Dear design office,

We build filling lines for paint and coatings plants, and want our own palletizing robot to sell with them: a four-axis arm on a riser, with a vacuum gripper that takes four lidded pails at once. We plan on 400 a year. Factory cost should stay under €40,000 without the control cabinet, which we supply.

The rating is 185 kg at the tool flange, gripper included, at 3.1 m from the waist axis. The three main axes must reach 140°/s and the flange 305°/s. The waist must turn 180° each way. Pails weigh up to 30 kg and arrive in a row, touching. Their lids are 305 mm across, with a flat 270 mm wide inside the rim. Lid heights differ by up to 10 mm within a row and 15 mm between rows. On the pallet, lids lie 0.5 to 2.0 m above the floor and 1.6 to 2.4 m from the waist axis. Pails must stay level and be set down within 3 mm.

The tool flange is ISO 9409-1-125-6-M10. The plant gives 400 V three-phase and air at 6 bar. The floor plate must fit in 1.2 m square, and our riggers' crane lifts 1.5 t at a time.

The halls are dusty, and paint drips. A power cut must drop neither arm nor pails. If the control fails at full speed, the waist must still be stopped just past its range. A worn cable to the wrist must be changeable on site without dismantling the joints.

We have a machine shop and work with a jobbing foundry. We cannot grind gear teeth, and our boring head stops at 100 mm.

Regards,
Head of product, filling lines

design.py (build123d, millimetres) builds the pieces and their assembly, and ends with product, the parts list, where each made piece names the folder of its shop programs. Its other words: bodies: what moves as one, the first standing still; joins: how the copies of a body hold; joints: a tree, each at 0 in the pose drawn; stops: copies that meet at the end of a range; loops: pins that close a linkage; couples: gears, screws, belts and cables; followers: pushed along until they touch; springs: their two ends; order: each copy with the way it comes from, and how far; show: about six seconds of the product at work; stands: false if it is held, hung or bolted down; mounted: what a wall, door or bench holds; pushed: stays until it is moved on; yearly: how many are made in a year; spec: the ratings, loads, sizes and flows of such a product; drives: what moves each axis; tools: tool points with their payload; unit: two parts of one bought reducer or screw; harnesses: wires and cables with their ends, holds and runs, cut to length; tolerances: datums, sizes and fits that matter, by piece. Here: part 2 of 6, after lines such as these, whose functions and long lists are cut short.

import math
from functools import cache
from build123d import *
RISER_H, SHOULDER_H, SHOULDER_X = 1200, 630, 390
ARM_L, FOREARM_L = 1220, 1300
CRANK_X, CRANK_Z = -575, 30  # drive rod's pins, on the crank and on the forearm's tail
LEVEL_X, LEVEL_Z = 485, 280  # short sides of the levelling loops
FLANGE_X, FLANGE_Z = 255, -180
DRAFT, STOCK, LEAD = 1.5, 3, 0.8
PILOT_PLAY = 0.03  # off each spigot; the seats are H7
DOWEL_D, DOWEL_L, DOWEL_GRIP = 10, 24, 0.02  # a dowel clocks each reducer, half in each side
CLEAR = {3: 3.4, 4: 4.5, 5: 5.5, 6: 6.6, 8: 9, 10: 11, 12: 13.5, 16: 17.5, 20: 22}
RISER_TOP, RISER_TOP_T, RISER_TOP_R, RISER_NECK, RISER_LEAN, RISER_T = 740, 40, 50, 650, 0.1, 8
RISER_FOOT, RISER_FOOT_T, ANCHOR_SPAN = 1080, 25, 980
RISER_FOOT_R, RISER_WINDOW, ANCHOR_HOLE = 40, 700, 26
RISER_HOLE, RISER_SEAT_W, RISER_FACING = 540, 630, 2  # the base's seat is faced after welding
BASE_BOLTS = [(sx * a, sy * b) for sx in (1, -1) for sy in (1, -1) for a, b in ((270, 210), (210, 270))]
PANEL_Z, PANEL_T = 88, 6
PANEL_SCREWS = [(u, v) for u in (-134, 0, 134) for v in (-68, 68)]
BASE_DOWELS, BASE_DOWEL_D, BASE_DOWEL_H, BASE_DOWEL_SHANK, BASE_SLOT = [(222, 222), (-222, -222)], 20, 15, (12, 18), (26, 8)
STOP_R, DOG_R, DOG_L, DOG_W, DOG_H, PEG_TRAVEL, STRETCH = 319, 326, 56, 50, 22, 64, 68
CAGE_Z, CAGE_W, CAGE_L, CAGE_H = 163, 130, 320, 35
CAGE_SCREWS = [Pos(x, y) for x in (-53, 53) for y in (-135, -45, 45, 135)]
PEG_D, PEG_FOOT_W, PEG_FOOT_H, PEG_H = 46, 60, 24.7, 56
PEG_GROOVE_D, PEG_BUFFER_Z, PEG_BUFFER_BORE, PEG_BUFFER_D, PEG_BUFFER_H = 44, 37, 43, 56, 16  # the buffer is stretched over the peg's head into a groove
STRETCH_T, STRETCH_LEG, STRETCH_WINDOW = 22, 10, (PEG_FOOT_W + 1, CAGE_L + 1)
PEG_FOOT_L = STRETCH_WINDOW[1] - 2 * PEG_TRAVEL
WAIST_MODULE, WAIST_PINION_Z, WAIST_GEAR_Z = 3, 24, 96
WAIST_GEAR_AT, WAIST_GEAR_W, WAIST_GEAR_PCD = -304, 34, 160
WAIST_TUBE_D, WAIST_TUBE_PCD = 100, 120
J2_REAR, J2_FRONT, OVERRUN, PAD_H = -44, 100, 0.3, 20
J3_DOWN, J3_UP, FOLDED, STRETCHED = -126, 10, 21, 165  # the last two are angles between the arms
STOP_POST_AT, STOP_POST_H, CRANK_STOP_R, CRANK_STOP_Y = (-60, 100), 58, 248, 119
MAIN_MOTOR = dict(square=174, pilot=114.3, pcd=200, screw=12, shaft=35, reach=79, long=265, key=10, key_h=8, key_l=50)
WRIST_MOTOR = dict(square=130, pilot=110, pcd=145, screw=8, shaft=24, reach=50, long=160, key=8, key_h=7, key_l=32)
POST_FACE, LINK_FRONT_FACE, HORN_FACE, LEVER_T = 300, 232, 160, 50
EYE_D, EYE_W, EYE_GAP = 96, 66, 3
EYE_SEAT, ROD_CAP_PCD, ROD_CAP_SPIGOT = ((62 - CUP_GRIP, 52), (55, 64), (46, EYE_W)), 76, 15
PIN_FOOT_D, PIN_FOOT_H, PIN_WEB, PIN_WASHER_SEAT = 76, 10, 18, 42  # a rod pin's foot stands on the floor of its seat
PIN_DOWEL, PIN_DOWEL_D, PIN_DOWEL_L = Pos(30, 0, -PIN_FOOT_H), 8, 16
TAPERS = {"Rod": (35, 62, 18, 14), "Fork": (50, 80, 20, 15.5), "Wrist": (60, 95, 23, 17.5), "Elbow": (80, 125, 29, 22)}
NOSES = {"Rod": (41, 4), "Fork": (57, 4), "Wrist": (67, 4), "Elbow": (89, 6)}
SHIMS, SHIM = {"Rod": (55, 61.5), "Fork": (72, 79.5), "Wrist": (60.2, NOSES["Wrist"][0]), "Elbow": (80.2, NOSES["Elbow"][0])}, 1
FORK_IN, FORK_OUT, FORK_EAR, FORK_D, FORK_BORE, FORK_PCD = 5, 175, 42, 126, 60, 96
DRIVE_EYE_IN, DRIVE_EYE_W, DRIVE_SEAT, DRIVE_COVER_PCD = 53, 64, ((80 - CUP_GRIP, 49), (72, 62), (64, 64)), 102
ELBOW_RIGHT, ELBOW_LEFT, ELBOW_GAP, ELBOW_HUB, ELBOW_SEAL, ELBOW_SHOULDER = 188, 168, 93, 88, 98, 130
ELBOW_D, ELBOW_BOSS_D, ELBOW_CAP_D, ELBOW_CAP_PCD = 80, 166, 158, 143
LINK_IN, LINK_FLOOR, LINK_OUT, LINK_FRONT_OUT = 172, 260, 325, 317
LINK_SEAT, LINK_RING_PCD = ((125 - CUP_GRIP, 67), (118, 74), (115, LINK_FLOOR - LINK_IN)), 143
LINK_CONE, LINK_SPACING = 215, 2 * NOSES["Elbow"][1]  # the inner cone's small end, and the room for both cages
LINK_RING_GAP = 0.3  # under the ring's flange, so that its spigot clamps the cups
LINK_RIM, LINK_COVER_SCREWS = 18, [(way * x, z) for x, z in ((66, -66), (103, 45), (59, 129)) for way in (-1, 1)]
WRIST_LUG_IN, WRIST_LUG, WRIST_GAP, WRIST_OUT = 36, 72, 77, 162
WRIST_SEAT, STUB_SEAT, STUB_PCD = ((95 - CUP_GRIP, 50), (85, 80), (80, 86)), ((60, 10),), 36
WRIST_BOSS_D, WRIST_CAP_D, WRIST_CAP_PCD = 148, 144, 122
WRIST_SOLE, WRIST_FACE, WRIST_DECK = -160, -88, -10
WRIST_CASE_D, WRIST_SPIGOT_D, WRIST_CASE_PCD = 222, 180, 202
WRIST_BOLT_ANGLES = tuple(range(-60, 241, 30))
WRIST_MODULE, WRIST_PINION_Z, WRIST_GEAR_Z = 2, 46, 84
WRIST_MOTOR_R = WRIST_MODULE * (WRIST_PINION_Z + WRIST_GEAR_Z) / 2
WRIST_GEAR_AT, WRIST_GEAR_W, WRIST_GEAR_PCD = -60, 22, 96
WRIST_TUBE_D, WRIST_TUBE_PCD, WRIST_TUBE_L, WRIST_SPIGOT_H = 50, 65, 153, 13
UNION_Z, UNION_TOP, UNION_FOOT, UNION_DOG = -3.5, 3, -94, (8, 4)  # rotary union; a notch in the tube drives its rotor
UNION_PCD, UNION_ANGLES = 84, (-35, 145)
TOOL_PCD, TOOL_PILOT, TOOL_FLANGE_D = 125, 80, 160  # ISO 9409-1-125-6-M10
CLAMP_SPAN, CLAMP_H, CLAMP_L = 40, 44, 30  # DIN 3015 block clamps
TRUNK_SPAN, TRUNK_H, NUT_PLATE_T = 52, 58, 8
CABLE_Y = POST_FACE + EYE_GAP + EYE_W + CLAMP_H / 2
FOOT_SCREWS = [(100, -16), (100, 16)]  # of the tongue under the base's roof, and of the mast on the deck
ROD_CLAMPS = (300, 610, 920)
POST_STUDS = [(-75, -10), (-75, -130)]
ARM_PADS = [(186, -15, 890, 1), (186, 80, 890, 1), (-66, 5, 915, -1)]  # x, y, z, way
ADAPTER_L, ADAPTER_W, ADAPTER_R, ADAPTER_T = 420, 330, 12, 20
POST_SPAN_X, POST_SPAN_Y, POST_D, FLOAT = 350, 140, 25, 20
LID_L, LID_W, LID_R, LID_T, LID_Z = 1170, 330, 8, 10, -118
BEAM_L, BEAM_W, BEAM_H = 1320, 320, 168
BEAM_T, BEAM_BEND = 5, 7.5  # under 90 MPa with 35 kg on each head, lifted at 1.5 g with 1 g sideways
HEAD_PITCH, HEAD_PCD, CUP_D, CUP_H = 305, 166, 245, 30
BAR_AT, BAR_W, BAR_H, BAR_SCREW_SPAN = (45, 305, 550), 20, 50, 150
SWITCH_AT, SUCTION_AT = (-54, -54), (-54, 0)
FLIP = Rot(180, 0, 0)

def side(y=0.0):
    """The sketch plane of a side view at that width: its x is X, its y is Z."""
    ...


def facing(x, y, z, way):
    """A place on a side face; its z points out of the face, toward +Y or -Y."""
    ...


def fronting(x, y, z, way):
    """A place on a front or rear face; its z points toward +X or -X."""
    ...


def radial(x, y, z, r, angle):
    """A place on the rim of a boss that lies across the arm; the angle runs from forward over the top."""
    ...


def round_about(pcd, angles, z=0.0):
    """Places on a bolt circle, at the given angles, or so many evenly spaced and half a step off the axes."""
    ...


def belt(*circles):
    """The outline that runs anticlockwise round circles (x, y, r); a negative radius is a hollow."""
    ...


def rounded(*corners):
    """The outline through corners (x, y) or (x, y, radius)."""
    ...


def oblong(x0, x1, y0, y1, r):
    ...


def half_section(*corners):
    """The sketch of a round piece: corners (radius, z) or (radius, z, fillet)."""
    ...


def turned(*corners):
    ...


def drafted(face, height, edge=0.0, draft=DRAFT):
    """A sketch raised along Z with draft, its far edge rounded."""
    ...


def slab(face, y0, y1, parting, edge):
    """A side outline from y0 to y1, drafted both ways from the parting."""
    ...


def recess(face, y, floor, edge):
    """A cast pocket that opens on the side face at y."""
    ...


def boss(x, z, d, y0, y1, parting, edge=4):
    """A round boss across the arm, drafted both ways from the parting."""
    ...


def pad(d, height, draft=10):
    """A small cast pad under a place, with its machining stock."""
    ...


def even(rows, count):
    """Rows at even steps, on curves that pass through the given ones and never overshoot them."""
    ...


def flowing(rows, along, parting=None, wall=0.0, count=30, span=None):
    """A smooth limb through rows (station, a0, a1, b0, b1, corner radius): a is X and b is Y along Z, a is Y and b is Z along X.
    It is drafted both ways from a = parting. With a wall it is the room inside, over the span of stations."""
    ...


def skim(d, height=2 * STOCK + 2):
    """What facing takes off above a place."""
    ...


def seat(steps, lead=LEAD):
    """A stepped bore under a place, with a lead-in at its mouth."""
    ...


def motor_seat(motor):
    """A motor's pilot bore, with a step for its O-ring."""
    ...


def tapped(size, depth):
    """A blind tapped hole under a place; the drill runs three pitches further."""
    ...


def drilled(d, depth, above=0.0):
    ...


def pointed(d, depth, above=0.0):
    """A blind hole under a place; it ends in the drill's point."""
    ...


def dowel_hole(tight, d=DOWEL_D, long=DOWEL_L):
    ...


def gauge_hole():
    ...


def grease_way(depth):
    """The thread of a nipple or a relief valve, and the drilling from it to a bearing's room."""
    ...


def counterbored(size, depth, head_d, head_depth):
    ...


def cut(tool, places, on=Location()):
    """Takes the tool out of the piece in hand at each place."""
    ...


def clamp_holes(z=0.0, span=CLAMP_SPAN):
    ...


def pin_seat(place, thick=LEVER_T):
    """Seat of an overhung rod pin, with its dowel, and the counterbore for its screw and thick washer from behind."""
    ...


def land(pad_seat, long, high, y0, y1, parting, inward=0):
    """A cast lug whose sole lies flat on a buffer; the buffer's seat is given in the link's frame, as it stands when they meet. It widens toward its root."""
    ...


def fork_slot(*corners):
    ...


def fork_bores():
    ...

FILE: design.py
# ---------------------------------------------------------------- forearm
FOREARM_WALL, FOREARM_PARTING = 9, 34
# x, right, left, underside, top, corner
FOREARM_ROWS = [(CRANK_X, 9, 171, -27, 87, 16), (-480, 4, 168, -26, 116, 16), (-390, -22, 150, 18, 168, 18), (-290, -58, 118, 56, 224, 18), (-170, -82, 88, 44, 256, 18),
                (-60, -84, 84, -50, 264, 18), (45, -84, 84, -54, 264, 18), (165, -84, 84, 62, 262, 18), (270, -84, 84, 96, 257, 18), (400, -82, 82, 80, 236, 18),
                (680, -76, 76, 16, 164, 18), (980, -68, 68, -52, 86, 18), (1145, -66, 66, -74, 58, 18), (FOREARM_L, -66, 66, -64, 62, 18)]
FOREARM_WINDOWS = [(-125, 0, 70, -1), (440, 0, 110, -1), (730, 0, 110, -1), (1010, 0, 110, -1), (430, 0, 90, 1)]  # x, y, long, under or on top
# the harness is clamped to pads inside the right wall, over two of the windows
FOREARM_CLAMPS, FOREARM_CLAMP_WALL = [facing(*at, 1) * Rot(0, 0, 14) for at in ((440, -67, 150), (1010, -53, 10))], 15
FOREARM_CLAMP_SCREWS = [place * at * FLIP for place in FOREARM_CLAMPS for at in clamp_holes(-FOREARM_CLAMP_WALL)]
WINDOW_ANGLE = 35  # the elbow shaft's window looks up into the hump, and a dog-point screw keeps it so
SHAFT_SCREW = radial(0, -70, 0, 79, WINDOW_ANGLE - 90)
# Past the last window the walls thicken to a throat, which ties the wrist's lugs together and lets the harness out; the fork has a round root
NOSE_FROM, THROAT_AT, THROAT_W, THROAT_R, THROAT_L = 1100, (1190, 0, -7), 64, 24, 60
NOSE_ROOT, NOSE_ROOT_R = Pos(1200, 0, 0) * Rot(0, -18, 0), 32
FOREARM_PAD, FOREARM_PAD_SIZE = facing(0, -ELBOW_HUB, 178, -1), (204, 156)  # a faced panel for equipment
FOREARM_PAD_HOLES = [Pos(x, y) for x in (-80, 80) for y in (-60, 60)]


def arm_pad(k, between):
    """The seat of one of the lower arm's buffers, in the forearm's frame, at an angle between the arms."""
    return Rot(0, between - 90, 0) * Pos(0, 0, -ARM_L) * fronting(*ARM_PADS[k])


@cache
def forearm_body():
    with BuildPart() as part:
        add(flowing(FOREARM_ROWS, "X", parting=FOREARM_PARTING, count=46))
        add(boss(CRANK_X, CRANK_Z, FORK_D + 4, FORK_IN - STOCK, FORK_OUT + STOCK, FOREARM_PARTING, 2))
        add(boss(0, 0, 164, -ELBOW_HUB - STOCK, ELBOW_HUB + STOCK, FOREARM_PARTING, 2))
        add(boss(FOREARM_L, 0, 138, -WRIST_LUG - STOCK, WRIST_LUG + STOCK, FOREARM_PARTING, 2))
        add(FOREARM_PAD * Pos(0, 0, -12) * drafted(centred(*FOREARM_PAD_SIZE, 14), 12 + STOCK, draft=5))
        add(side(-78) * drafted(oblong(-122, -108, 16, 60, 6), 11, 2, 5))  # zero mark
        add([land(arm_pad(2, STRETCHED + OVERRUN), 62, 62, -24, 48, FOREARM_PARTING), land(arm_pad(0, FOLDED - OVERRUN), 58, 36, -44, 80, FOREARM_PARTING)])
        add([place * pad(14, 6, 30) for place in FOREARM_CLAMP_SCREWS])
    return part.solid()


def forearm_middle(x):
    row = min(even(FOREARM_ROWS, 200), key=lambda r: abs(r[0] - x))
    return round((row[3] + row[4]) / 2)


@cache
def forearm_hollows():
    with BuildPart() as room:
        add(flowing(FOREARM_ROWS, "X", wall=FOREARM_WALL + 1, count=46, span=(-455, NOSE_FROM)))
        throat = fronting(*THROAT_AT, 1) * centred(THROAT_W, THROAT_W, THROAT_R)
        loft([room.faces().sort_by(Axis.X)[-1], throat])
        extrude(throat, amount=THROAT_L)
        extrude(side() * rounded((-500, -70), (-378, -70), (-378, -6), (-500, 100)), amount=200, both=True, mode=Mode.SUBTRACT)  # root of the fork
        for way in (1, -1):
            cut(turned((0, 0), (66, 0), (58, -34, 4), (0, -34)), facing(0, way * ELBOW_HUB, 0, way))  # seats of the elbow shaft
        cut(Pos(0, 0, -10) * drafted(oblong(-20, 20, -34, 34, 8), 10, draft=10), FOREARM_CLAMPS)
        # the nose is forked, and the wrist's cables leave through it on the pivot's axis
        extrude(NOSE_ROOT * oblong(0, 240, -WRIST_LUG_IN, WRIST_LUG_IN, NOSE_ROOT_R), amount=130, both=True)
        for x, y, long, way in FOREARM_WINDOWS:
            with BuildSketch(Plane.XY.offset(forearm_middle(x))):
                with Locations((x, y)):
                    SlotOverall(long, 56)
            extrude(amount=way * (190 if x < 0 else 115))
    return [room.solid(), fork_slot((-680, -70), (-395, -70), (-395, -12), (-492, 72, 40), (-505, 150), (-680, 150))]


def make_forearm():
    with BuildPart() as part:
        add(forearm_body())
        add(forearm_hollows(), mode=Mode.SUBTRACT)
        fork_bores()
        for way in (1, -1):
            hub, lug = facing(0, way * ELBOW_HUB, 0, way), facing(FOREARM_L, way * WRIST_LUG, 0, way)
            cut(skim(170), [hub, lug])
            cut(seat(((ELBOW_D, 40),)), hub)
            cut(seat(STUB_SEAT), lug)
            cut(drilled(10, 40), round_about(STUB_PCD, 4), lug)
        extrude(FOREARM_PAD * centred(*FOREARM_PAD_SIZE, 4), amount=2 * STOCK, mode=Mode.SUBTRACT)
        cut(drilled(10, 20), FOREARM_PAD_HOLES, FOREARM_PAD)
        cut(skim(26), FOREARM_CLAMP_SCREWS)
        cut(drilled(CLEAR[6], FOREARM_CLAMP_WALL), FOREARM_CLAMP_SCREWS)
        cut(drilled(12, 42, 3), SHAFT_SCREW)
    return part.part


# ---------------------------------------------------------------- levelling links
LOWER_ROD_DEPTH, UPPER_ROD_DEPTH, ROD_RIB = 60, 52, 180
LOWER_EYES, UPPER_EYES = ((0, 1), (ARM_L, 1)), ((0, -1), (FOREARM_L, 1))  # where each lies, and its cap's side


def rod_body(length, depth, ribs=()):
    """An H-section along Z between two eyes, with cross ribs; Y = 0 is its middle."""
    with BuildPart() as part:
        add(slab(oblong(-depth / 2, depth / 2, 0, length, 8), -23, 23, 0, 4))
        for z in (0, length):
            add(boss(0, z, EYE_D, -EYE_W / 2 - STOCK, EYE_W / 2 + STOCK, 0, 2))
        for span in zip((85, *[z + 6 for z in ribs]), (*[z - 6 for z in ribs], length - 85)):
            add([recess(oblong(-depth / 2 + 10, depth / 2 - 10, *span, 12), way * 24, way * 6, 4) for way in (1, -1)], mode=Mode.SUBTRACT)
    return part.solid()


def eye_ports(z, way):
    """The nipple's place, by the seal, and the relief valve's, by the cap"""
    return [radial(0, way * y, z, EYE_D / 2 - 0.5, angle) for y, angle in ((-21, 180), ((EYE_W - ROD_CAP_SPIGOT) / 2, 0))]


def rod_eye(z, way):
    """Bearing seat, open toward the cap's side."""
    eye = facing(0, way * EYE_W / 2, z, way)
    cut(skim(110), [eye, facing(0, -way * EYE_W / 2, z, -way)])
    cut(seat(EYE_SEAT), eye)
    cut(tapped(5, 12), round_about(ROD_CAP_PCD, 4), eye)
    cut(grease_way(23), eye_ports(z, way))


ROD_CLAMP_SEATS = [facing(0, EYE_W / 2, z, 1) * Rot(0, 0, 90) for z in ROD_CLAMPS]


@cache
def lower_rod_body():
    with BuildPart() as part:
        add(rod_body(ARM_L, LOWER_ROD_DEPTH))
        add([side() * drafted(oblong(-30, 30, z - 15, z + 15, 6), -EYE_W / 2 - STOCK) for z in ROD_CLAMPS])
    return part.solid()


def make_lower_rod():
    with BuildPart() as part:
        add(lower_rod_body())
        for eye in LOWER_EYES:
            rod_eye(*eye)
        for place in ROD_CLAMP_SEATS:
            cut(skim(80), place)
            cut(tapped(6, 14), clamp_holes(), place)
    return part.part


@cache
def upper_rod_body():
    return rod_body(FOREARM_L, UPPER_ROD_DEPTH, (ROD_RIB, FOREARM_L - ROD_RIB))


def make_upper_rod():
    with BuildPart() as part:
        add(upper_rod_body())
        for eye in UPPER_EYES:
            rod_eye(*eye)
    return part.part


LINK_PARTING = 274
LINK_PORT = Pos(0, 290, 192)  # where the cables enter the hub
LINK_NIPPLE = radial(0, 189, 0, 86.1, -90)
LINK_CAP_SEAT = ((62, ROD_CAP_SPIGOT + 1),)
LINK_PINS = [facing(-LEVEL_X, POST_FACE, LEVEL_Z, 1), facing(LEVEL_X, LINK_FRONT_FACE, LEVEL_Z, -1)]


def link_hub_outline(inset=0.0):
    """Narrow below, where the lower rod passes when the arm leans back on its buffer."""
    return belt((0, 0, 104 - inset), (0, 45, 113 - inset))


@cache
def elbow_link_body():
    with BuildPart() as part:
        add(slab(belt((0, 10, 104), (-45, 118, 50), (-290, 228, 84), (-LEVEL_X, LEVEL_Z, 54)), 253, 297, LINK_PARTING, 8))
        add(slab(belt((20, 40, 112), (LEVEL_X, LEVEL_Z, 55)), 238, 311, LINK_PARTING, 9))
        add(recess(belt((175, 120, 68), (385, 228, 44)), 312, 292, 6), mode=Mode.SUBTRACT)
        add(recess(belt((60, 60, 86), (385, 228, 44)), 237, 268, 6), mode=Mode.SUBTRACT)
        add(recess(belt((-185, 140, 66), (-375, 250, 48)), 298, 282, 6), mode=Mode.SUBTRACT)
        add(slab(link_hub_outline(), 232, LINK_OUT + STOCK, LINK_PARTING, 2))
        add(facing(0, 0, 0, 1) * turned((0, LINK_IN), (84, LINK_IN, 5), (88, 214, 20), (100, 236), (0, 236)))
        add(boss(-LEVEL_X, LEVEL_Z, 118, POST_FACE - LEVER_T, POST_FACE + STOCK, LINK_PARTING, 2))
        add(boss(LEVEL_X, LEVEL_Z, 118, LINK_FRONT_FACE - STOCK, LINK_FRONT_OUT + STOCK, LINK_PARTING, 2))
        add(slab(oblong(-27, 27, 120, LINK_PORT.position.Z + STOCK, 6), 250, 318, LINK_PARTING, 3))
    return part.solid()


def elbow_link_hollow():
    return side(LINK_OUT + 5) * drafted(link_hub_outline(LINK_RIM), LINK_OUT + 5 - LINK_FLOOR - STOCK, 6, 2)


def make_elbow_link():
    floor, front = facing(0, LINK_FLOOR, 0, 1), facing(LEVEL_X, LINK_FRONT_OUT, LEVEL_Z, 1)
    with BuildPart() as part:
        add(elbow_link_body())
        add(elbow_link_hollow(), mode=Mode.SUBTRACT)
        split(bisect_by=side(LINK_OUT))
        cut(skim(164), floor)
        cut(seat(LINK_SEAT), floor)
        cut(tapped(6, 14), round_about(LINK_RING_PCD, 6), floor)
        cut(tapped(5, 10), [facing(x, LINK_OUT, z, 1) for x, z in LINK_COVER_SCREWS])
        cut(skim(50, 30), LINK_PORT)
        cut(seat(((32, 18), (30.5, 66)), 0.01), LINK_PORT)
        pin_seat(LINK_PINS[0])
        cut(grease_way(30), LINK_NIPPLE)
        pin_seat(LINK_PINS[1], LINK_FRONT_OUT - LINK_FRONT_FACE)
        cut(skim(130), front)
        cut(seat(LINK_CAP_SEAT), front)
        cut(tapped(5, 12), round_about(ROD_CAP_PCD, 4), front)
    return part.part


# ---------------------------------------------------------------- wrist housing
HORN_PARTING, EAR_ARM_PARTING = 134, 110
WRIST_AXIS = Pos(FLANGE_X, 0, 0)
WRIST_MOTOR_SEAT = Pos(FLANGE_X, -WRIST_MOTOR_R, WRIST_DECK)
WRIST_CASE_SEAT, WRIST_BEARING_AT, WRIST_BEARING_SEAT = ((WRIST_SPIGOT_D, WRIST_SPIGOT_H + 3),), -34, ((90, 10), (84, 12), (65, 20), (54, 24))
WRIST_GREASE, WRIST_PLUG = (FLANGE_X + 68, -22), (FLANGE_X + 66, 16)
WRIST_BRACKET_SCREWS = [(FLANGE_X - 29, 59), (FLANGE_X - 9, 59)]
WRIST_CLAMP = Pos(FLANGE_X - 70, 0, WRIST_DECK)
WRIST_DOWEL, WRIST_GAUGE = Rot(0, 0, 15) * Pos(WRIST_CASE_PCD / 2, 0, WRIST_FACE), fronting(FLANGE_X + 121, 0, -50, 1)
EAR_NIPPLES, EAR_RELIEFS = ([radial(0, way * y, 0, r, angle) for way in (-1, 1)] for y, r, angle in ((101, 73.3, 90), (150, 73.7, -90)))
HORN_PIN = facing(LEVEL_X, HORN_FACE, LEVEL_Z, 1)
HORN_LEG_ROWS = [(-84, 290, 362, 20, 112, 12), (0, 335, 402, 52, 140, 12), (110, 398, 462, 96, 152, 11), (250, 468, 528, 116, 152, 10)]


def wrist_pockets():
    """The ears' arms are pocketed from below"""
    outlines = rounded((84, 94, 8), (164, 94, 8), (222, 127, 30), (290, 127, 6), (290, 143, 6), (84, 143, 8)), oblong(84, 172, -133, -94, 8)
    return [Pos(0, 0, -100) * drafted(outline, 72, 3, 1) for outline in outlines]


@cache
def wrist_body():
    with BuildPart() as part:
        # horn: an A-frame on the left
        add(slab(belt((10, 0, 66), (310, -40, 40), (LEVEL_X, LEVEL_Z, 56)), HORN_FACE - LEVER_T + 3, HORN_FACE - 4, HORN_PARTING, 7))
        for window in (rounded((120, 50, 12), (255, 50, 12), (255, 142, 12)), rounded((300, 70, 12), (352, 70, 12), (440, 232, 12), (300, 168, 12))):
            add([side(HORN_PARTING) * drafted(window, height, draft=-4) for height in (40, -40)], mode=Mode.SUBTRACT)
        add(flowing(HORN_LEG_ROWS, "Z", count=10))
        add(boss(LEVEL_X, LEVEL_Z, 120, HORN_FACE - LEVER_T, HORN_FACE + STOCK, HORN_PARTING, 2))
        # ears
        for way in (1, -1):
            y0, y1 = sorted((way * WRIST_GAP, way * (WRIST_OUT + STOCK)))
            add(boss(0, 0, WRIST_BOSS_D, y0, y1, way * HORN_PARTING, 2))
            y0, y1 = sorted((way * (WRIST_GAP + 3), way * 146))
            add(slab(belt((0, -6, 64), (215, -49, 34)), y0, y1, way * EAR_ARM_PARTING, 8))
        # gear case and motor pad
        add(WRIST_AXIS * turned((0, WRIST_FACE - STOCK), (122, WRIST_FACE - STOCK), (120, WRIST_DECK + STOCK, 2), (0, WRIST_DECK + STOCK)))
        add(WRIST_MOTOR_SEAT * Pos(0, 0, STOCK) * drafted(oblong(-70, 70, -70, 70, 22), -79, 14))
        extrude(Pos(0, 0, WRIST_DECK + STOCK) * oblong(284, 336, 84, 122, 6), amount=-64)  # web between case, horn and leg
        add(wrist_pockets(), mode=Mode.SUBTRACT)
    return part.solid()


@cache
def wrist_hollow():
    """Gear room, as cored"""
    with BuildPart() as room:
        add(WRIST_AXIS * turned((0, -110), (87, -110), (87, -78), (91, -72), (91, -28, 5), (56, -28, 3), (54, WRIST_BEARING_AT - STOCK), (23, WRIST_BEARING_AT - STOCK), (23, 10), (0, 10)))
        add(WRIST_MOTOR_SEAT * turned((0, -67), (52, -67, 5), (52, 20), (0, 20)))
    return room.solid()


def make_wrist_housing():
    with BuildPart() as part:
        add(wrist_body())
        add(wrist_hollow(), mode=Mode.SUBTRACT)
        split(bisect_by=Plane.XY.offset(WRIST_FACE))
        cut(seat(WRIST_CASE_SEAT), Pos(FLANGE_X, 0, WRIST_FACE) * FLIP)
        cut(skim(120), Pos(FLANGE_X, 0, WRIST_BEARING_AT) * FLIP)
        cut(seat(WRIST_BEARING_SEAT), Pos(FLANGE_X, 0, WRIST_BEARING_AT) * FLIP)
        cut(FLIP * tapped(8, 18), round_about(WRIST_CASE_PCD, WRIST_BOLT_ANGLES, WRIST_FACE), WRIST_AXIS)
        cut(skim(184), Pos(FLANGE_X, 0, WRIST_DECK))
        cut(skim(190, 20), WRIST_MOTOR_SEAT)
        cut(seat(motor_seat(WRIST_MOTOR)), WRIST_MOTOR_SEAT)
        cut(tapped(8, 15), round_about(WRIST_MOTOR["pcd"], 4), WRIST_MOTOR_SEAT)
        cut(drilled(6, 22), Pos(*WRIST_GREASE, WRIST_DECK))
        cut(drilled(8, 22), Pos(*WRIST_PLUG, WRIST_DECK))
        cut(tapped(6, 12), [Pos(*at, WRIST_DECK) for at in WRIST_BRACKET_SCREWS])
        cut(tapped(6, 13), clamp_holes(), WRIST_CLAMP)
        for way in (1, -1):
            ear = facing(0, way * WRIST_OUT, 0, way)
            cut(skim(160), ear)
            cut(seat(WRIST_SEAT), ear)
            cut(tapped(5, 10), round_about(WRIST_CAP_PCD, 4), ear)
        cut(tapped(4, 10), round_about(UNION_PCD, UNION_ANGLES, WRIST_DECK), WRIST_AXIS)
        cut(dowel_hole(True), WRIST_AXIS * WRIST_DOWEL * FLIP)
        cut(gauge_hole(), WRIST_GAUGE)
        cut(grease_way(35), EAR_NIPPLES + EAR_RELIEFS)
        pin_seat(HORN_PIN)
    return part.part


# ---------------------------------------------------------------- riser
RISER_TOP_Z = RISER_H + RISER_FACING - RISER_TOP_T
RISER_SIDE_H = RISER_TOP_Z - RISER_FOOT_T
RISER_TILT = math.degrees(math.atan(RISER_LEAN))
RISER_SIDE_L = round(math.hypot(RISER_SIDE_H, RISER_SIDE_H * RISER_LEAN) - RISER_T * RISER_LEAN, 1)
ANCHORS = [(x * ANCHOR_SPAN / 2, y * ANCHOR_SPAN / 2) for x in (-1, 0, 1) for y in (-1, 0, 1) if x or y]


def plate(outline, thick, holes=(), windows=()):
    """A flat piece with round holes (x, y, diameter) and other windows."""
    with BuildPart() as part:
        with BuildSketch():
            add(outline)
            for x, y, d in holes:
                with Locations((x, y)):
                    Circle(d / 2, mode=Mode.SUBTRACT)
            for window in windows:
                add(window, mode=Mode.SUBTRACT)
        extrude(amount=thick)
    return part.part


def centred(w, h, r):
    return oblong(-w / 2, w / 2, -h / 2, h / 2, r)


def holes_at(places, d):
    return [(p.position.X, p.position.Y, d) for p in places]


def make_riser_foot():
    return plate(centred(RISER_FOOT, RISER_FOOT, RISER_FOOT_R), RISER_FOOT_T, [(x, y, ANCHOR_HOLE) for x, y in ANCHORS], [centred(RISER_WINDOW, RISER_WINDOW, 80)])


def make_riser_side():
    """The four sides meet at their inner edges, and a corner weld fills each vee."""
    top = RISER_NECK / 2 - RISER_T
    bottom = top + RISER_SIDE_L * math.sin(math.radians(RISER_TILT))
    return plate(rounded((-bottom, -RISER_SIDE_L), (bottom, -RISER_SIDE_L), (top, 0), (-top, 0)), RISER_T)


def make_riser_top():
    with BuildPart() as part:
        add(plate(centred(RISER_TOP, RISER_TOP, RISER_TOP_R), RISER_TOP_T, [(0, 0, RISER_HOLE)]))
        with Locations((0, 0, RISER_TOP_T)):
            Box(RISER_TOP, RISER_SEAT_W, 2 * RISER_FACING, mode=Mode.SUBTRACT)
        cut(drilled(20, RISER_TOP_T), [Pos(x, y, RISER_TOP_T) for x, y in BASE_BOLTS])  # the bare riser is lifted by eyes in these
        cut(drilled(BASE_DOWEL_SHANK[0] - DOWEL_GRIP, RISER_TOP_T), [Pos(x, y, RISER_TOP_T) for x, y in BASE_DOWELS])
    return part.part


# ---------------------------------------------------------------- stops
# From below, wide and high: a rebate for the link's legs and a channel for the peg's foot, both open at the ends
CAGE_CHANNELS = (STRETCH_WINDOW[0] + 2 * STRETCH_LEG + 1, STRETCH_T + 0.5), (PEG_FOOT_W + 0.5, PEG_FOOT_H + 0.3)
CAGE_SLOT, CAGE_SCREW_Z = (PEG_D + 2 * (PEG_TRAVEL + STRETCH), PEG_D + 1), CAGE_H - 13
STOP_POST = [(5, -18), (6, -17), (6, -3), (4.7, -3), (4.7, 0), (25, 0), (25, STOP_POST_H - 0.5), (24.5, STOP_POST_H)]
STOP_POST_BAR = fronting(25, 0, 18, 1), 10, 50  # a hole for a tommy bar


def make_stop_cage():
    with BuildPart() as part:
        Box(CAGE_W, CAGE_L, CAGE_H, align=(Align.CENTER, Align.CENTER, Align.MIN))
        for wide, high in CAGE_CHANNELS:
            Box(wide, CAGE_L, 2 * high, mode=Mode.SUBTRACT)
        with BuildSketch():
            SlotOverall(*CAGE_SLOT, rotation=90)
        extrude(amount=CAGE_H, mode=Mode.SUBTRACT)
        cut(counterbored(12, CAGE_H, 20, CAGE_H - CAGE_SCREW_Z), CAGE_SCREWS, Pos(0, 0, CAGE_H))
    return part.part


def make_stop_peg():
    with BuildPart() as part:
        Box(PEG_FOOT_W, PEG_FOOT_L, PEG_FOOT_H, align=(Align.CENTER, Align.CENTER, Align.MIN))
        revolve(half_section((0, 0), (PEG_D / 2, 0), (PEG_D / 2, PEG_H - LEAD), (PEG_D / 2 - LEAD, PEG_H), (0, PEG_H)), Axis.Z)
        cut(ring(PEG_GROOVE_D, PEG_BUFFER_D, PEG_BUFFER_H), Pos(0, 0, PEG_BUFFER_Z))
    return part.part


def make_stretch_link():
    """A frame of annealed plate round the peg's foot. The foot pushes one end, and the ears of the other hang on the cage."""
    leg, end = STRETCH_WINDOW[0] / 2 + STRETCH_LEG, STRETCH_WINDOW[1] / 2
    ear = [(leg, end, 0.5), (62, end), (62, end + 20, 3), (30, end + 36, 10)]
    half = ear + [(-x, *rest) for x, *rest in ear[::-1]]
    return plate(rounded(*half, *[(-x, -y, *r) for x, y, *r in half]), STRETCH_T, windows=[centred(*STRETCH_WINDOW, 0.5)])


def make_stop_post():
    with BuildPart() as part:
        add(lathe_work(STOP_POST))
        cut(tapped(10, 18), Pos(0, 0, STOP_POST_H))
        cut(drilled(*STOP_POST_BAR[1:]), STOP_POST_BAR[0])
    return part.part


# ---------------------------------------------------------------- turned pieces: outlines as (radius, z)
def lathe_work(outside, inside=()):
    """A round piece from its outside and its bore, both listed with z rising."""
    with BuildPart() as part:
        revolve(half_section(*outside, *(inside[::-1] or [(0, outside[-1][1]), (0, outside[0][1])])), Axis.Z)
    return part.part


def centre_hole(z, tip):
    """DIN 332, in the end that runs on the tailstock."""
    cut(turned((0, 0), (2, 0), (0, -3.5)), Pos(0, 0, z) * Rot(tip, 0, 0))


def ring_outline(bore, d, long, edge=0.5):
    a, b = bore / 2, d / 2
    return [(b - edge, 0), (b, edge), (b, long - edge), (b - edge, long)], [(a + edge, 0), (a, edge), (a, long - edge), (a + edge, long)]


def nose(size, r, z, way=1):
    """Corners, z rising, from a seal's land of radius r down a lead-in of 30 degrees to the face at z that bears on a cone's small end."""
    d, long = NOSES[size]
    return [(r, round(z - way * (long + (r - d / 2) / math.tan(math.radians(30))), 1)), (d / 2, z - way * long), (d / 2, z)][::way]


ROD_CONE, FORK_CONE = EYE_GAP + EYE_W - EYE_SEAT[0][1], DRIVE_EYE_IN + DRIVE_EYE_W - DRIVE_SEAT[0][1]  # where each pair begins; its cones lie face to face
ROD_CONE_END, FORK_CONE_END = ROD_CONE + 2 * TAPERS["Rod"][2], FORK_CONE + 2 * TAPERS["Fork"][2]
LINK_NUT = LINK_CONE + LINK_SPACING + TAPERS["Elbow"][2]
ROD_PIN = [(PIN_FOOT_D / 2 - LEAD, -PIN_FOOT_H), (PIN_FOOT_D / 2 - 0.02, LEAD - PIN_FOOT_H), (PIN_FOOT_D / 2 - 0.02, 2), (21, 2), *nose("Rod", 21, ROD_CONE), (17.5, ROD_CONE), (17.5, 66), (16.5, 67)]
ROD_PIN_THREAD = 25
ROD_CAP = [(30.2, -ROD_CAP_SPIGOT), (30.94, LEAD - ROD_CAP_SPIGOT), (30.94, 0), (44, 0), (44, 3.5), (43.5, 4)], [(27.5, -ROD_CAP_SPIGOT), (27.5, 0), (0, 0)]
FORK_PIN = [(24, -145), (25, -144), (25, FORK_CONE_END - FORK_OUT), *nose("Fork", 29.98, FORK_CONE_END - FORK_OUT, -1), (29.98, 0), (60, 0), (60, 5), (59, 6)]
FORK_SLEEVE_L = 65
FORK_SLEEVE = ([(29.2, 0), (29.98, 0.8), *nose("Fork", 29.98, FORK_SLEEVE_L)],
               [(13, 0), (13, 14), (8.75, 14), (8.75, 25), (25.02, 25), (25.02, FORK_SLEEVE_L - 0.5), (25.5, FORK_SLEEVE_L)])
DRIVE_COVER = [(39.2, -8), (39.94, -7.2), (39.94, 0), (59, 0), (59, 9), (58, 10)], [(36.5, -8), (36, -7.2), (36, 8), (32, 8), (32, 9.5), (32.5, 10)]
# Whichever way a cap or a cover is screwed on, one cross hole in its spigot lies under the relief valve
VENT_D = 3
ROD_CAP_VENTS, COVER_VENTS = ([Rot(0, 0, a) * fronting(TAPERS[size][1] / 2, 0, z, 1) for a in range(0, 360, 90)] for size, z in (("Rod", -ROD_CAP_SPIGOT / 2), ("Fork", -4.5)))
SHAFT_HEAD, SHAFT_END, LINER_SEAT = -171, LINK_NUT + 17, 25
PLUG_D, PLUG_L = 55, 8  # an end cap shuts the bore off from the right bearing

ELBOW_SHAFT = ([(49, SHAFT_HEAD), (50, SHAFT_HEAD + 1), (50, -159), (ELBOW_D / 2 - 0.01, -159), (ELBOW_D / 2 - 0.01, SHAFT_END - 1.5), (38.5, SHAFT_END)],
               [(PLUG_D / 2 + LEAD, SHAFT_HEAD), (PLUG_D / 2, SHAFT_HEAD + 1), (PLUG_D / 2, SHAFT_HEAD + PLUG_L + 1), (26, SHAFT_HEAD + PLUG_L + 1),
                (26, SHAFT_END - LINER_SEAT - 3), (27, SHAFT_END - LINER_SEAT - 2), (27, SHAFT_END - 1), (28, SHAFT_END)])
SHAFT_DOG, SHAFT_DOG_HOLE = facing(0, ELBOW_D / 2, SHAFT_SCREW.position.Y, 1), (10, 7.5)
SPANNER_HOLES, SPANNER_HOLE = [Pos(x, 0, SHAFT_HEAD) * FLIP for x in (-39, 39)], (8, 7)  # in line with the window
# It covers the shaft's mouth and the near edge of its window, which the harness bends round
SHAFT_LINER = ([(25, 36), (25.6, 38), (25.6, SHAFT_END - LINER_SEAT), (27.05, SHAFT_END - LINER_SEAT + 3), (27.05, SHAFT_END), (33, SHAFT_END), (33, SHAFT_END + 2), (31, SHAFT_END + 4)],
               [(24, 36), (22.5, 41), (22.5, SHAFT_END - 6), (24, SHAFT_END), (28, SHAFT_END + 4)])
SHAFT_WINDOW = (44, 96)
LINK_RING = ([(61.6, -11 - LINK_RING_GAP), (62.4, -10.5), (62.4, 0), (79, 0), (79, 5.5), (78.5, 6)],
             [(59, -11 - LINK_RING_GAP), (59, 0), (53, 0), (53, 5.5), (53.5, 6)])  # a gap seal round the locknut
WRIST_STUB = [(29.2, -9.5), (30, -8.7), (30, 63), (38, 63), (38, 70), (37, 71)]
WRIST_SLEEVE = [(39, 0), (39.5, 0.5), (39.5, 4), (35, 4), *nose("Wrist", 35, 39)], ring_outline(60.05, 70, 39)[1]  # its foot spreads the screws' force on the lug
ELBOW_SLEEVE_L = ELBOW_SHOULDER - ELBOW_HUB - SHIM
ELBOW_SLEEVE = [(47, 0), (47.5, 0.5), *nose("Elbow", 47.5, ELBOW_SLEEVE_L)], ring_outline(80.05, 95, ELBOW_SLEEVE_L)[1]
WAIST_TUBE = [(68, -6), (68, 0), (WAIST_TUBE_D / 2, 0), (WAIST_TUBE_D / 2, 242), (49, 244)], [(47, -6), (45, -4), (45, 242), (47, 244)]
WRIST_TUBE = ([(39, -4), (39, 0), (WRIST_TUBE_D / 2, 0), (WRIST_TUBE_D / 2, WRIST_TUBE_L - 1.5), (24.2, WRIST_TUBE_L)],
              [(22.5, -4), (21, -2.5), (21, WRIST_TUBE_L - 1.5), (22.5, WRIST_TUBE_L)])
TOOL_FLANGE = [(79, 0), (TOOL_FLANGE_D / 2, 1), (TOOL_FLANGE_D / 2, 19.5), (79.5, 20), (49.98, 20), (49.98, 22), (49.5, 22.5)], [(40.8, 0), (40, 0.8), (40, 6.1), (30, 6.1), (30, 12), (40, 12), (40, 22.5)]
FLANGE_SCREW_ANGLES = [a + b for a in range(60, 301, 60) for b in (-11, 11)]
FLANGE_GAUGE = fronting(TOOL_FLANGE_D / 2, 0, 10, 1)
STUD_L = CABLE_Y + CLAMP_H / 2 - POST_FACE
POST_STUD = [(4, -16), (5, -15), (5, -3), (3.9, -3), (3.9, 0), (12, 0), (12, STUD_L - 1), (11, STUD_L)]
# A guide bush is clamped in the adapter between its collar and a locknut, and reaches on down inside the spring, so that an outer cup cannot jam the float
BUSH_D, BUSH_BORE, BUSH_TOP, BUSH_FOOT, BUSH_THREAD_END, LINER_L = 36, 28, 35, -86, -31, 25
GUIDE_BUSH = ([(15.5, BUSH_FOOT), (16.4, BUSH_FOOT + 3), (16.4, BUSH_THREAD_END), (17.5, BUSH_THREAD_END + 1), (17.5, 4 - ADAPTER_T), (BUSH_D / 2 - 0.01, 5 - ADAPTER_T), (BUSH_D / 2 - 0.01, 0),
               (24, 0), (24, 6), (19, 6), (19, BUSH_TOP - 0.8), (18.2, BUSH_TOP)],
              [(BUSH_BORE / 2 + 0.5, BUSH_FOOT), (BUSH_BORE / 2, BUSH_FOOT + 0.5), (BUSH_BORE / 2, BUSH_TOP - 0.5), (BUSH_BORE / 2 + 0.5, BUSH_TOP)])
POST_PLAY, POST_SPIGOT_D, POST_FOOT_D, POST_SHOULDER = 0.1, 20, 44, BUSH_FOOT - FLOAT  # the spigot sits in a bored hole of the lid
GUIDE_POST = [(POST_SPIGOT_D / 2 - LEAD, LID_Z - 9), (POST_SPIGOT_D / 2 - 0.02, LID_Z - 8), (POST_SPIGOT_D / 2 - 0.02, LID_Z), (POST_FOOT_D / 2, LID_Z), (POST_FOOT_D / 2, POST_SHOULDER),
              (13.8, POST_SHOULDER), ((POST_D - POST_PLAY) / 2, POST_SHOULDER + 3), ((POST_D - POST_PLAY) / 2, BUSH_TOP - 1), (12, BUSH_TOP),
              (6.6, BUSH_TOP), (6.6, BUSH_TOP + 4), (8, BUSH_TOP + 4), (8, 62.5), (6.5, 64)]
POST_SPANNER, POST_SPANNER_HOLE = fronting(POST_FOOT_D / 2, 0, (LID_Z + POST_SHOULDER) / 2, 1), (6, 8)


def make_rod_pin():
    with BuildPart() as part:
        add(lathe_work(ROD_PIN))
        cut(tapped(16, ROD_PIN_THREAD), Pos(0, 0, -PIN_FOOT_H) * FLIP)
        cut(drilled(PIN_DOWEL_D, 13), PIN_DOWEL * FLIP)  # it also holds the pin on the bench while its nut goes on
    return part.part


def make_rod_cap():
    with BuildPart() as part:
        revolve(half_section(*ROD_CAP[0], (0, 4), *ROD_CAP[1][::-1]), Axis.Z)
        cut(drilled(CLEAR[5], 4), round_about(ROD_CAP_PCD, 4, 4))
        cut(drilled(VENT_D, 5), ROD_CAP_VENTS)
    return part.part


def make_fork_pin():
    with BuildPart() as part:
        add(lathe_work(FORK_PIN))
        cut(tapped(16, 32), Pos(0, 0, FORK_PIN[0][1]) * Rot(180, 0, 0))
        cut(drilled(CLEAR[6], 6), round_about(FORK_PCD, 4, 6))
    return part.part


def make_fork_sleeve():
    return lathe_work(*FORK_SLEEVE)


def make_drive_eye_cover():
    with BuildPart() as part:
        add(lathe_work(*DRIVE_COVER))
        with Locations(*round_about(DRIVE_COVER_PCD, 4, 10)):
            CounterSinkHole(CLEAR[5] / 2, 5.6, counter_sink_angle=90)
        cut(drilled(VENT_D, 5), COVER_VENTS)
    return part.part


def make_elbow_shaft():
    with BuildPart() as part:
        add(lathe_work(*ELBOW_SHAFT))
        extrude(Plane.YZ * centred(*SHAFT_WINDOW, 20), amount=ELBOW_D, mode=Mode.SUBTRACT)  # the cables leave into the forearm
        cut(pointed(*SHAFT_DOG_HOLE), SHAFT_DOG)
        cut(pointed(*SPANNER_HOLE), SPANNER_HOLES)
    return part.part


def make_shaft_liner():
    return lathe_work(*SHAFT_LINER)


def make_link_ring():
    with BuildPart() as part:
        add(lathe_work(*LINK_RING))
        cut(drilled(CLEAR[6], 6), round_about(LINK_RING_PCD, 6, 6))
    return part.part


def make_wrist_stub():
    with BuildPart() as part:
        add(lathe_work(WRIST_STUB))
        cut(drilled(CLEAR[10], 81), round_about(STUB_PCD, 4, 71))
    return part.part


# bore, outside, length
RINGS = {"rod_spacer": (35.05, NOSES["Rod"][0], 5), "link_sleeve": (80.05, 95, 27), "link_spacer": (80.05, NOSES["Elbow"][0], LINK_SPACING - SHIM),
         "link_cup_spacer": (113, 124.8, LINK_SPACING), "pinion_washer": (11, 46, 5), "pilot_ring": (50, TOOL_PILOT - PILOT_PLAY, 12)}


def make_rod_spacer():
    return lathe_work(*ring_outline(*RINGS["rod_spacer"]))


def make_elbow_sleeve():
    return lathe_work(*ELBOW_SLEEVE)


def make_link_sleeve():
    return lathe_work(*ring_outline(*RINGS["link_sleeve"]))


def make_link_spacer():
    return lathe_work(*ring_outline(*RINGS["link_spacer"]))


def make_wrist_sleeve():
    return lathe_work(*WRIST_SLEEVE)


def make_link_cup_spacer():
    return lathe_work(*ring_outline(*RINGS["link_cup_spacer"]))


def make_pinion_washer():
    return lathe_work(*ring_outline(*RINGS["pinion_washer"]))


def make_pilot_ring():
    return lathe_work(*ring_outline(*RINGS["pilot_ring"]))


def make_waist_tube():
    with BuildPart() as part:
        add(lathe_work(*WAIST_TUBE))
        cut(drilled(CLEAR[6], 6), round_about(WAIST_TUBE_PCD, 4))
    return part.part


def make_wrist_tube():
    with BuildPart() as part:
        add(lathe_work(*WRIST_TUBE))
        cut(drilled(CLEAR[4], 4), round_about(WRIST_TUBE_PCD, 4))
        with BuildSketch(Plane.YZ):
            with Locations((0, WRIST_TUBE_L)):
                SlotCenterToCenter(2 * UNION_DOG[1], UNION_DOG[0], rotation=90)
        extrude(amount=WRIST_TUBE_D, mode=Mode.SUBTRACT)
    return part.part


def make_tool_flange():
    """ISO 9409-1-125-6-M10"""
    with BuildPart() as part:
        add(lathe_work(*TOOL_FLANGE))
        cut(drilled(10, 20), round_about(TOOL_PCD, 6, 20))
        cut(drilled(10, 20), Pos(TOOL_PCD / 2, 0, 20))
        cut(gauge_hole(), FLANGE_GAUGE)
        cut(Rot(180, 0, 0) * counterbored(8, 20, 15, 9), round_about(TOOL_PCD, FLANGE_SCREW_ANGLES))
    return part.part


def make_post_stud():
    with BuildPart() as part:
        add(lathe_work(POST_STUD))
        centre_hole(POST_STUD[0][1], 180)
        cut(tapped(10, 20), Pos(0, 0, STUD_L))
        with Locations(Pos(0, 0, STUD_L / 2) * Rot(0, 90, 0)):
            Cylinder(3, 30, mode=Mode.SUBTRACT)  # for a tommy bar
    return part.part


def make_guide_bush():
    return lathe_work(*GUIDE_BUSH)


def make_guide_post():
    with BuildPart() as part:
        add(lathe_work(GUIDE_POST))
        centre_hole(GUIDE_POST[-1][1], 0)
        cut(tapped(12, 22), Pos(0, 0, GUIDE_POST[0][1]) * FLIP)
        cut(pointed(*POST_SPANNER_HOLE), POST_SPANNER)  # a hook spanner holds it while its nut goes on
    return part.part


SPRING_TOP = -ADAPTER_T - 8  # under the bush's locknut
SPRING_D, SPRING_WIRE, SPRING_L, SPRING_FREE = 43.5, 4, SPRING_TOP - POST_SHOULDER, 92


def make_float_spring():
    """A coil of 4.5 N/mm, drawn as the tube that it fills"""
    with BuildPart() as part:
        with BuildSketch():
            Circle(SPRING_D / 2)
            Circle(SPRING_D / 2 - SPRING_WIRE, mode=Mode.SUBTRACT)
        extrude(amount=SPRING_L)
    return part.part


# ---------------------------------------------------------------- gears
# They run at 13 and 16 m/s, so the reducers' maker supplies them as matched pairs, case-hardened and ground on the flanks.
BACKLASH, MOTOR_SHOULDER, KEYWAY = 0.02, -7, 3.3  # the backlash comes off each tooth, in modules


def spur(module, teeth):
    """Involute teeth of 20 degrees, the first on +X."""
    pitch = module * teeth / 2
    base, tip, root = pitch * math.cos(math.radians(20)), pitch + module, pitch - 1.25 * module
    involute = lambda r: math.tan(math.acos(min(base / r, 1))) - math.acos(min(base / r, 1))
    half = lambda r: (math.pi / 2 - BACKLASH) * module / (2 * pitch) + involute(pitch) - involute(r)
    at = lambda r, a: Vector(r * math.cos(a), r * math.sin(a))
    start, step, edges = max(base, root), math.tau / teeth, []
    radii = (start, start + 0.45 * (tip - start), tip)
    for k in range(teeth):
        for way in (-1, 1):
            edges.append(Edge.make_three_point_arc(*[at(r, k * step + way * half(r)) for r in radii]))
            if start > root:
                edges.append(Edge.make_line(at(root, k * step + way * half(root)), at(start, k * step + way * half(start))))
        edges.append(Edge.make_line(at(tip, k * step - half(tip)), at(tip, k * step + half(tip))))
        edges.append(Edge.make_line(at(root, k * step + half(root)), at(root, (k + 1) * step - half(root))))
    face = Face(Wire(edges))
    return face if face.normal_at().Z > 0 else -face


def pinion_blank(motor, module, teeth, wide):
    end, tip, hub, bore = -motor["reach"] - 1, module * (teeth + 2) / 2, motor["shaft"] / 2 + 10, motor["shaft"] / 2
    return ([(tip, end), (tip, end + wide), (hub, end + wide), (hub, MOTOR_SHOULDER - 1), (hub - 1, MOTOR_SHOULDER)],
            [(bore, end), (bore, MOTOR_SHOULDER - 0.6), (bore + 0.6, MOTOR_SHOULDER)])


def gear_blank(module, teeth, wide, bore, hub):
    tip, r = module * (teeth + 2) / 2, bore / 2
    return [(tip, 0), (tip, wide), (r + 0.8 * hub, wide), (r + 0.8 * hub, wide + hub)], [(r + LEAD, 0), (r, LEAD), (r, wide + hub)]


WAIST_PINION, WRIST_PINION = (MAIN_MOTOR, WAIST_MODULE, WAIST_PINION_Z, WAIST_GEAR_W + 2), (WRIST_MOTOR, WRIST_MODULE, WRIST_PINION_Z, WRIST_GEAR_W + 2)
WAIST_GEAR, WRIST_GEAR = (WAIST_MODULE, WAIST_GEAR_Z, WAIST_GEAR_W, 120, 6), (WRIST_MODULE, WRIST_GEAR_Z, WRIST_GEAR_W, 70, 4)


def toothed(blank, module, teeth):
    (_, z0), (_, z1), (hub, _), *rest = blank[0]
    with BuildPart() as part:
        with BuildSketch(Plane.XY.offset(z0)):
            add(spur(module, teeth))
            Circle(hub - 1, mode=Mode.SUBTRACT)
        extrude(amount=z1 - z0)
        add(lathe_work([(hub, z0), *rest], blank[1]))
    return part.part


def pinion(motor, module, teeth, wide):
    with BuildPart() as part:
        add(toothed(pinion_blank(motor, module, teeth, wide), module, teeth))
        Box(motor["shaft"] / 2 + KEYWAY, motor["key"], 200, align=(Align.MIN, Align.CENTER, Align.CENTER), mode=Mode.SUBTRACT)  # DIN 6885
    return part.part


def make_waist_pinion():
    return pinion(*WAIST_PINION)


def make_wrist_pinion():
    return pinion(*WRIST_PINION)


def make_waist_gear():
    with BuildPart() as part:
        add(toothed(gear_blank(*WAIST_GEAR), *WAIST_GEAR[:2]))
        cut(counterbored(8, WAIST_GEAR_W, 15, 9), round_about(WAIST_GEAR_PCD, 6, WAIST_GEAR_W))
    return part.part


def make_wrist_gear():
    with BuildPart() as part:
        add(toothed(gear_blank(*WRIST_GEAR), *WRIST_GEAR[:2]))
        cut(counterbored(6, WRIST_GEAR_W, 11, 7), round_about(WRIST_GEAR_PCD, 4, WRIST_GEAR_W))
    return part.part


# ---------------------------------------------------------------- covers and brackets
CAP_T = 3
SOCKETS, BATTERY_AT, AIR_AT, EARTH_AT = (-94, -40), 72, (5, 30), (5, -30)  # on the connector plate
SOCKET_SCREWS = [Pos(x, y) for x in (-16, 16) for y in (-51.5, 51.5)]  # size 16B bulkhead housing, 103 x 32
BATTERY_SCREWS = [Pos(x, y) for x in (-28, 28) for y in (-46, 46)]
POST_CLAMPS = [Pos(-10, 25) * Rot(0, 0, 90), Pos(190, -215)]
BRACKET_T, BRACKET_BEND, CHANNEL_T, CHANNEL_W, CHANNEL_H = 6, 8, 2, 68, 42
# The trunk twists between the tongue's saddle and the mast's first, 540 apart on the waist's axis, and arches over to the mast's second
TONGUE_X, TONGUE_H, MAST_X, MAST_H, MAST_ARCH = 20, 42, 50, 255, 135
SADDLE_EAR, SADDLE_R, SADDLE_L, SADDLE_T, FOOT_END = 32, 20, 20, 2, 110
TONGUE = [(SADDLE_EAR, 0), (SADDLE_EAR, TONGUE_H), (-SADDLE_EAR, TONGUE_H), (-SADDLE_EAR, 0)]
MAST = [(SADDLE_EAR, 0), (SADDLE_EAR, MAST_H, 3), (-MAST_ARCH - SADDLE_EAR, MAST_H, 3), (-MAST_ARCH - SADDLE_EAR, MAST_H - 24, 3), (-SADDLE_EAR, MAST_H - 70, 20), (-SADDLE_EAR, 0)]
TONGUE_SADDLES, MAST_SADDLES = ([fronting(x, y, high - SADDLE_L / 2, -1) * Rot(0, 0, 90) for y in across] for x, high, across in ((TONGUE_X, TONGUE_H, [0]), (MAST_X, MAST_H, [0, -MAST_ARCH])))
FLAG_X, FLAG_CLAMP_H = FLANGE_X + CLAMP_H / 2, 135  # under the forearm's sweep


def disc(d):
    return Face(Wire.make_circle(d / 2))


def make_elbow_cap():
    return plate(disc(ELBOW_CAP_D), CAP_T, holes_at(round_about(ELBOW_CAP_PCD, 4), CLEAR[5]))


def make_wrist_cap():
    return plate(disc(WRIST_CAP_D), CAP_T, holes_at(round_about(WRIST_CAP_PCD, 4), CLEAR[5]))


def make_link_cover():
    return plate(link_hub_outline(2), CAP_T, [(x, z, CLEAR[5]) for x, z in LINK_COVER_SCREWS])


def make_connector_plate():
    screws = [Pos(x, 0) * at for x in SOCKETS for at in SOCKET_SCREWS] + [Pos(BATTERY_AT, 0) * at for at in BATTERY_SCREWS]
    return plate(centred(292, 154, 6), PANEL_T, [(*at, CLEAR[6]) for at in PANEL_SCREWS] + holes_at(screws, 4) + [(*AIR_AT, 16.5), (*EARTH_AT, 6)],
                 [Pos(x, 0) * centred(35, 82, 3) for x in SOCKETS] + [Pos(BATTERY_AT, 0) * centred(77, 77, 6)])


def make_post_bracket():
    outline = rounded((-95, -250, 30), (215, -250, 8), (215, -180, 8), (25, -180, 20), (25, 50, 8), (-95, 50, 8))
    return plate(outline, BRACKET_T, [(x, z, CLEAR[10]) for x, z in POST_STUDS] + holes_at([place * at for place in POST_CLAMPS for at in clamp_holes()], CLEAR[6]))


def make_cable_channel():
    w, h, t = CHANNEL_W / 2, CHANNEL_H, CHANNEL_T
    section = rounded((-w, h), (-w, 0, 2 * t), (w, 0, 2 * t), (w, h), (w - t, h), (w - t, t, t), (t - w, t, t), (t - w, h))
    with BuildPart() as part:
        extrude(Plane.YZ.offset(ROD_CLAMPS[0] - 20) * section, amount=ROD_CLAMPS[-1] - ROD_CLAMPS[0] + 40)
        cut(drilled(CLEAR[6], t), [Pos(x, 0) * at for x in ROD_CLAMPS for at in clamp_holes(t)])
    return part.part


def saddle_bracket(x, outline, saddles):
    t, r, high = BRACKET_T, BRACKET_BEND, outline[1][1]
    with BuildPart() as part:
        extrude(side() * rounded((FOOT_END, 0), (FOOT_END, t), (x + t, t, r), (x + t, high), (x, high), (x, 0, r + t)), amount=200, both=True)
        extrude(Plane.YZ * rounded(*outline), amount=FOOT_END, mode=Mode.INTERSECT)
        cut(drilled(CLEAR[6], t), [Pos(*at, t) for at in FOOT_SCREWS])
        cut(drilled(5, t), [saddle * at for saddle in saddles for at in clamp_holes(span=TRUNK_SPAN)])
    return part.part


def make_cable_tongue():
    """Hangs under the base's roof"""
    return saddle_bracket(TONGUE_X, TONGUE, TONGUE_SADDLES)


def make_cable_mast():
    """Stands on the turret's deck"""
    return saddle_bracket(MAST_X, MAST, MAST_SADDLES)


FLAG_H = FLAG_CLAMP_H + 17
FLAG = [(38, 0), (80, 0), (80, FLAG_H, 6), (-36, FLAG_H, 6), (-36, FLAG_CLAMP_H - 22, 6), (38, FLAG_CLAMP_H - 48, 8)]


def make_wrist_bracket():
    x, t, r = FLAG_X, BRACKET_T, BRACKET_BEND
    with BuildPart() as part:
        extrude(side(80) * rounded((x - 62, 0), (x + t, 0, r + t), (x + t, FLAG_H), (x, FLAG_H), (x, t, r), (x - 62, t)), amount=116)
        extrude(Plane.YZ * rounded(*FLAG), amount=400, mode=Mode.INTERSECT)
        cut(drilled(CLEAR[6], t), [Pos(*at, t) for at in WRIST_BRACKET_SCREWS])
        cut(drilled(6, t), [fronting(x, way * CLAMP_SPAN / 2, FLAG_CLAMP_H, -1) for way in (-1, 1)])
    return part.part


# ---------------------------------------------------------------- gripper
GUIDES = [(x * POST_SPAN_X / 2, y * POST_SPAN_Y / 2) for x in (-1, 1) for y in (-1, 1)]
HEADS = [(k - 1.5) * HEAD_PITCH for k in range(4)]
BARS = [way * x for way in (1, -1) for x in BAR_AT]
BAR_L, BAR_SCREW_DROP = BEAM_W - 2 * BEAM_T, 30
BEAM_Z = LID_Z - LID_T - BEAM_H
BAR_SCREWS = [Pos(0, way * BAR_SCREW_SPAN / 2) for way in (1, -1)] + [facing(0, way * BAR_L / 2, -BAR_SCREW_DROP, way) for way in (1, -1)]
HEAD_PORTS, PORT_HOLE = [Rot(0, 0, a) * Pos(*at) for a in (0, 180) for at in (SUCTION_AT, SWITCH_AT)], 26
HEAD_SCREWS, DOWEL_SEAT = round_about(HEAD_PCD, 8), DOWEL_D - DOWEL_GRIP
STAY_ENDS = [facing(0, way * BAR_L / 2, 0, way) for way in (1, -1)]
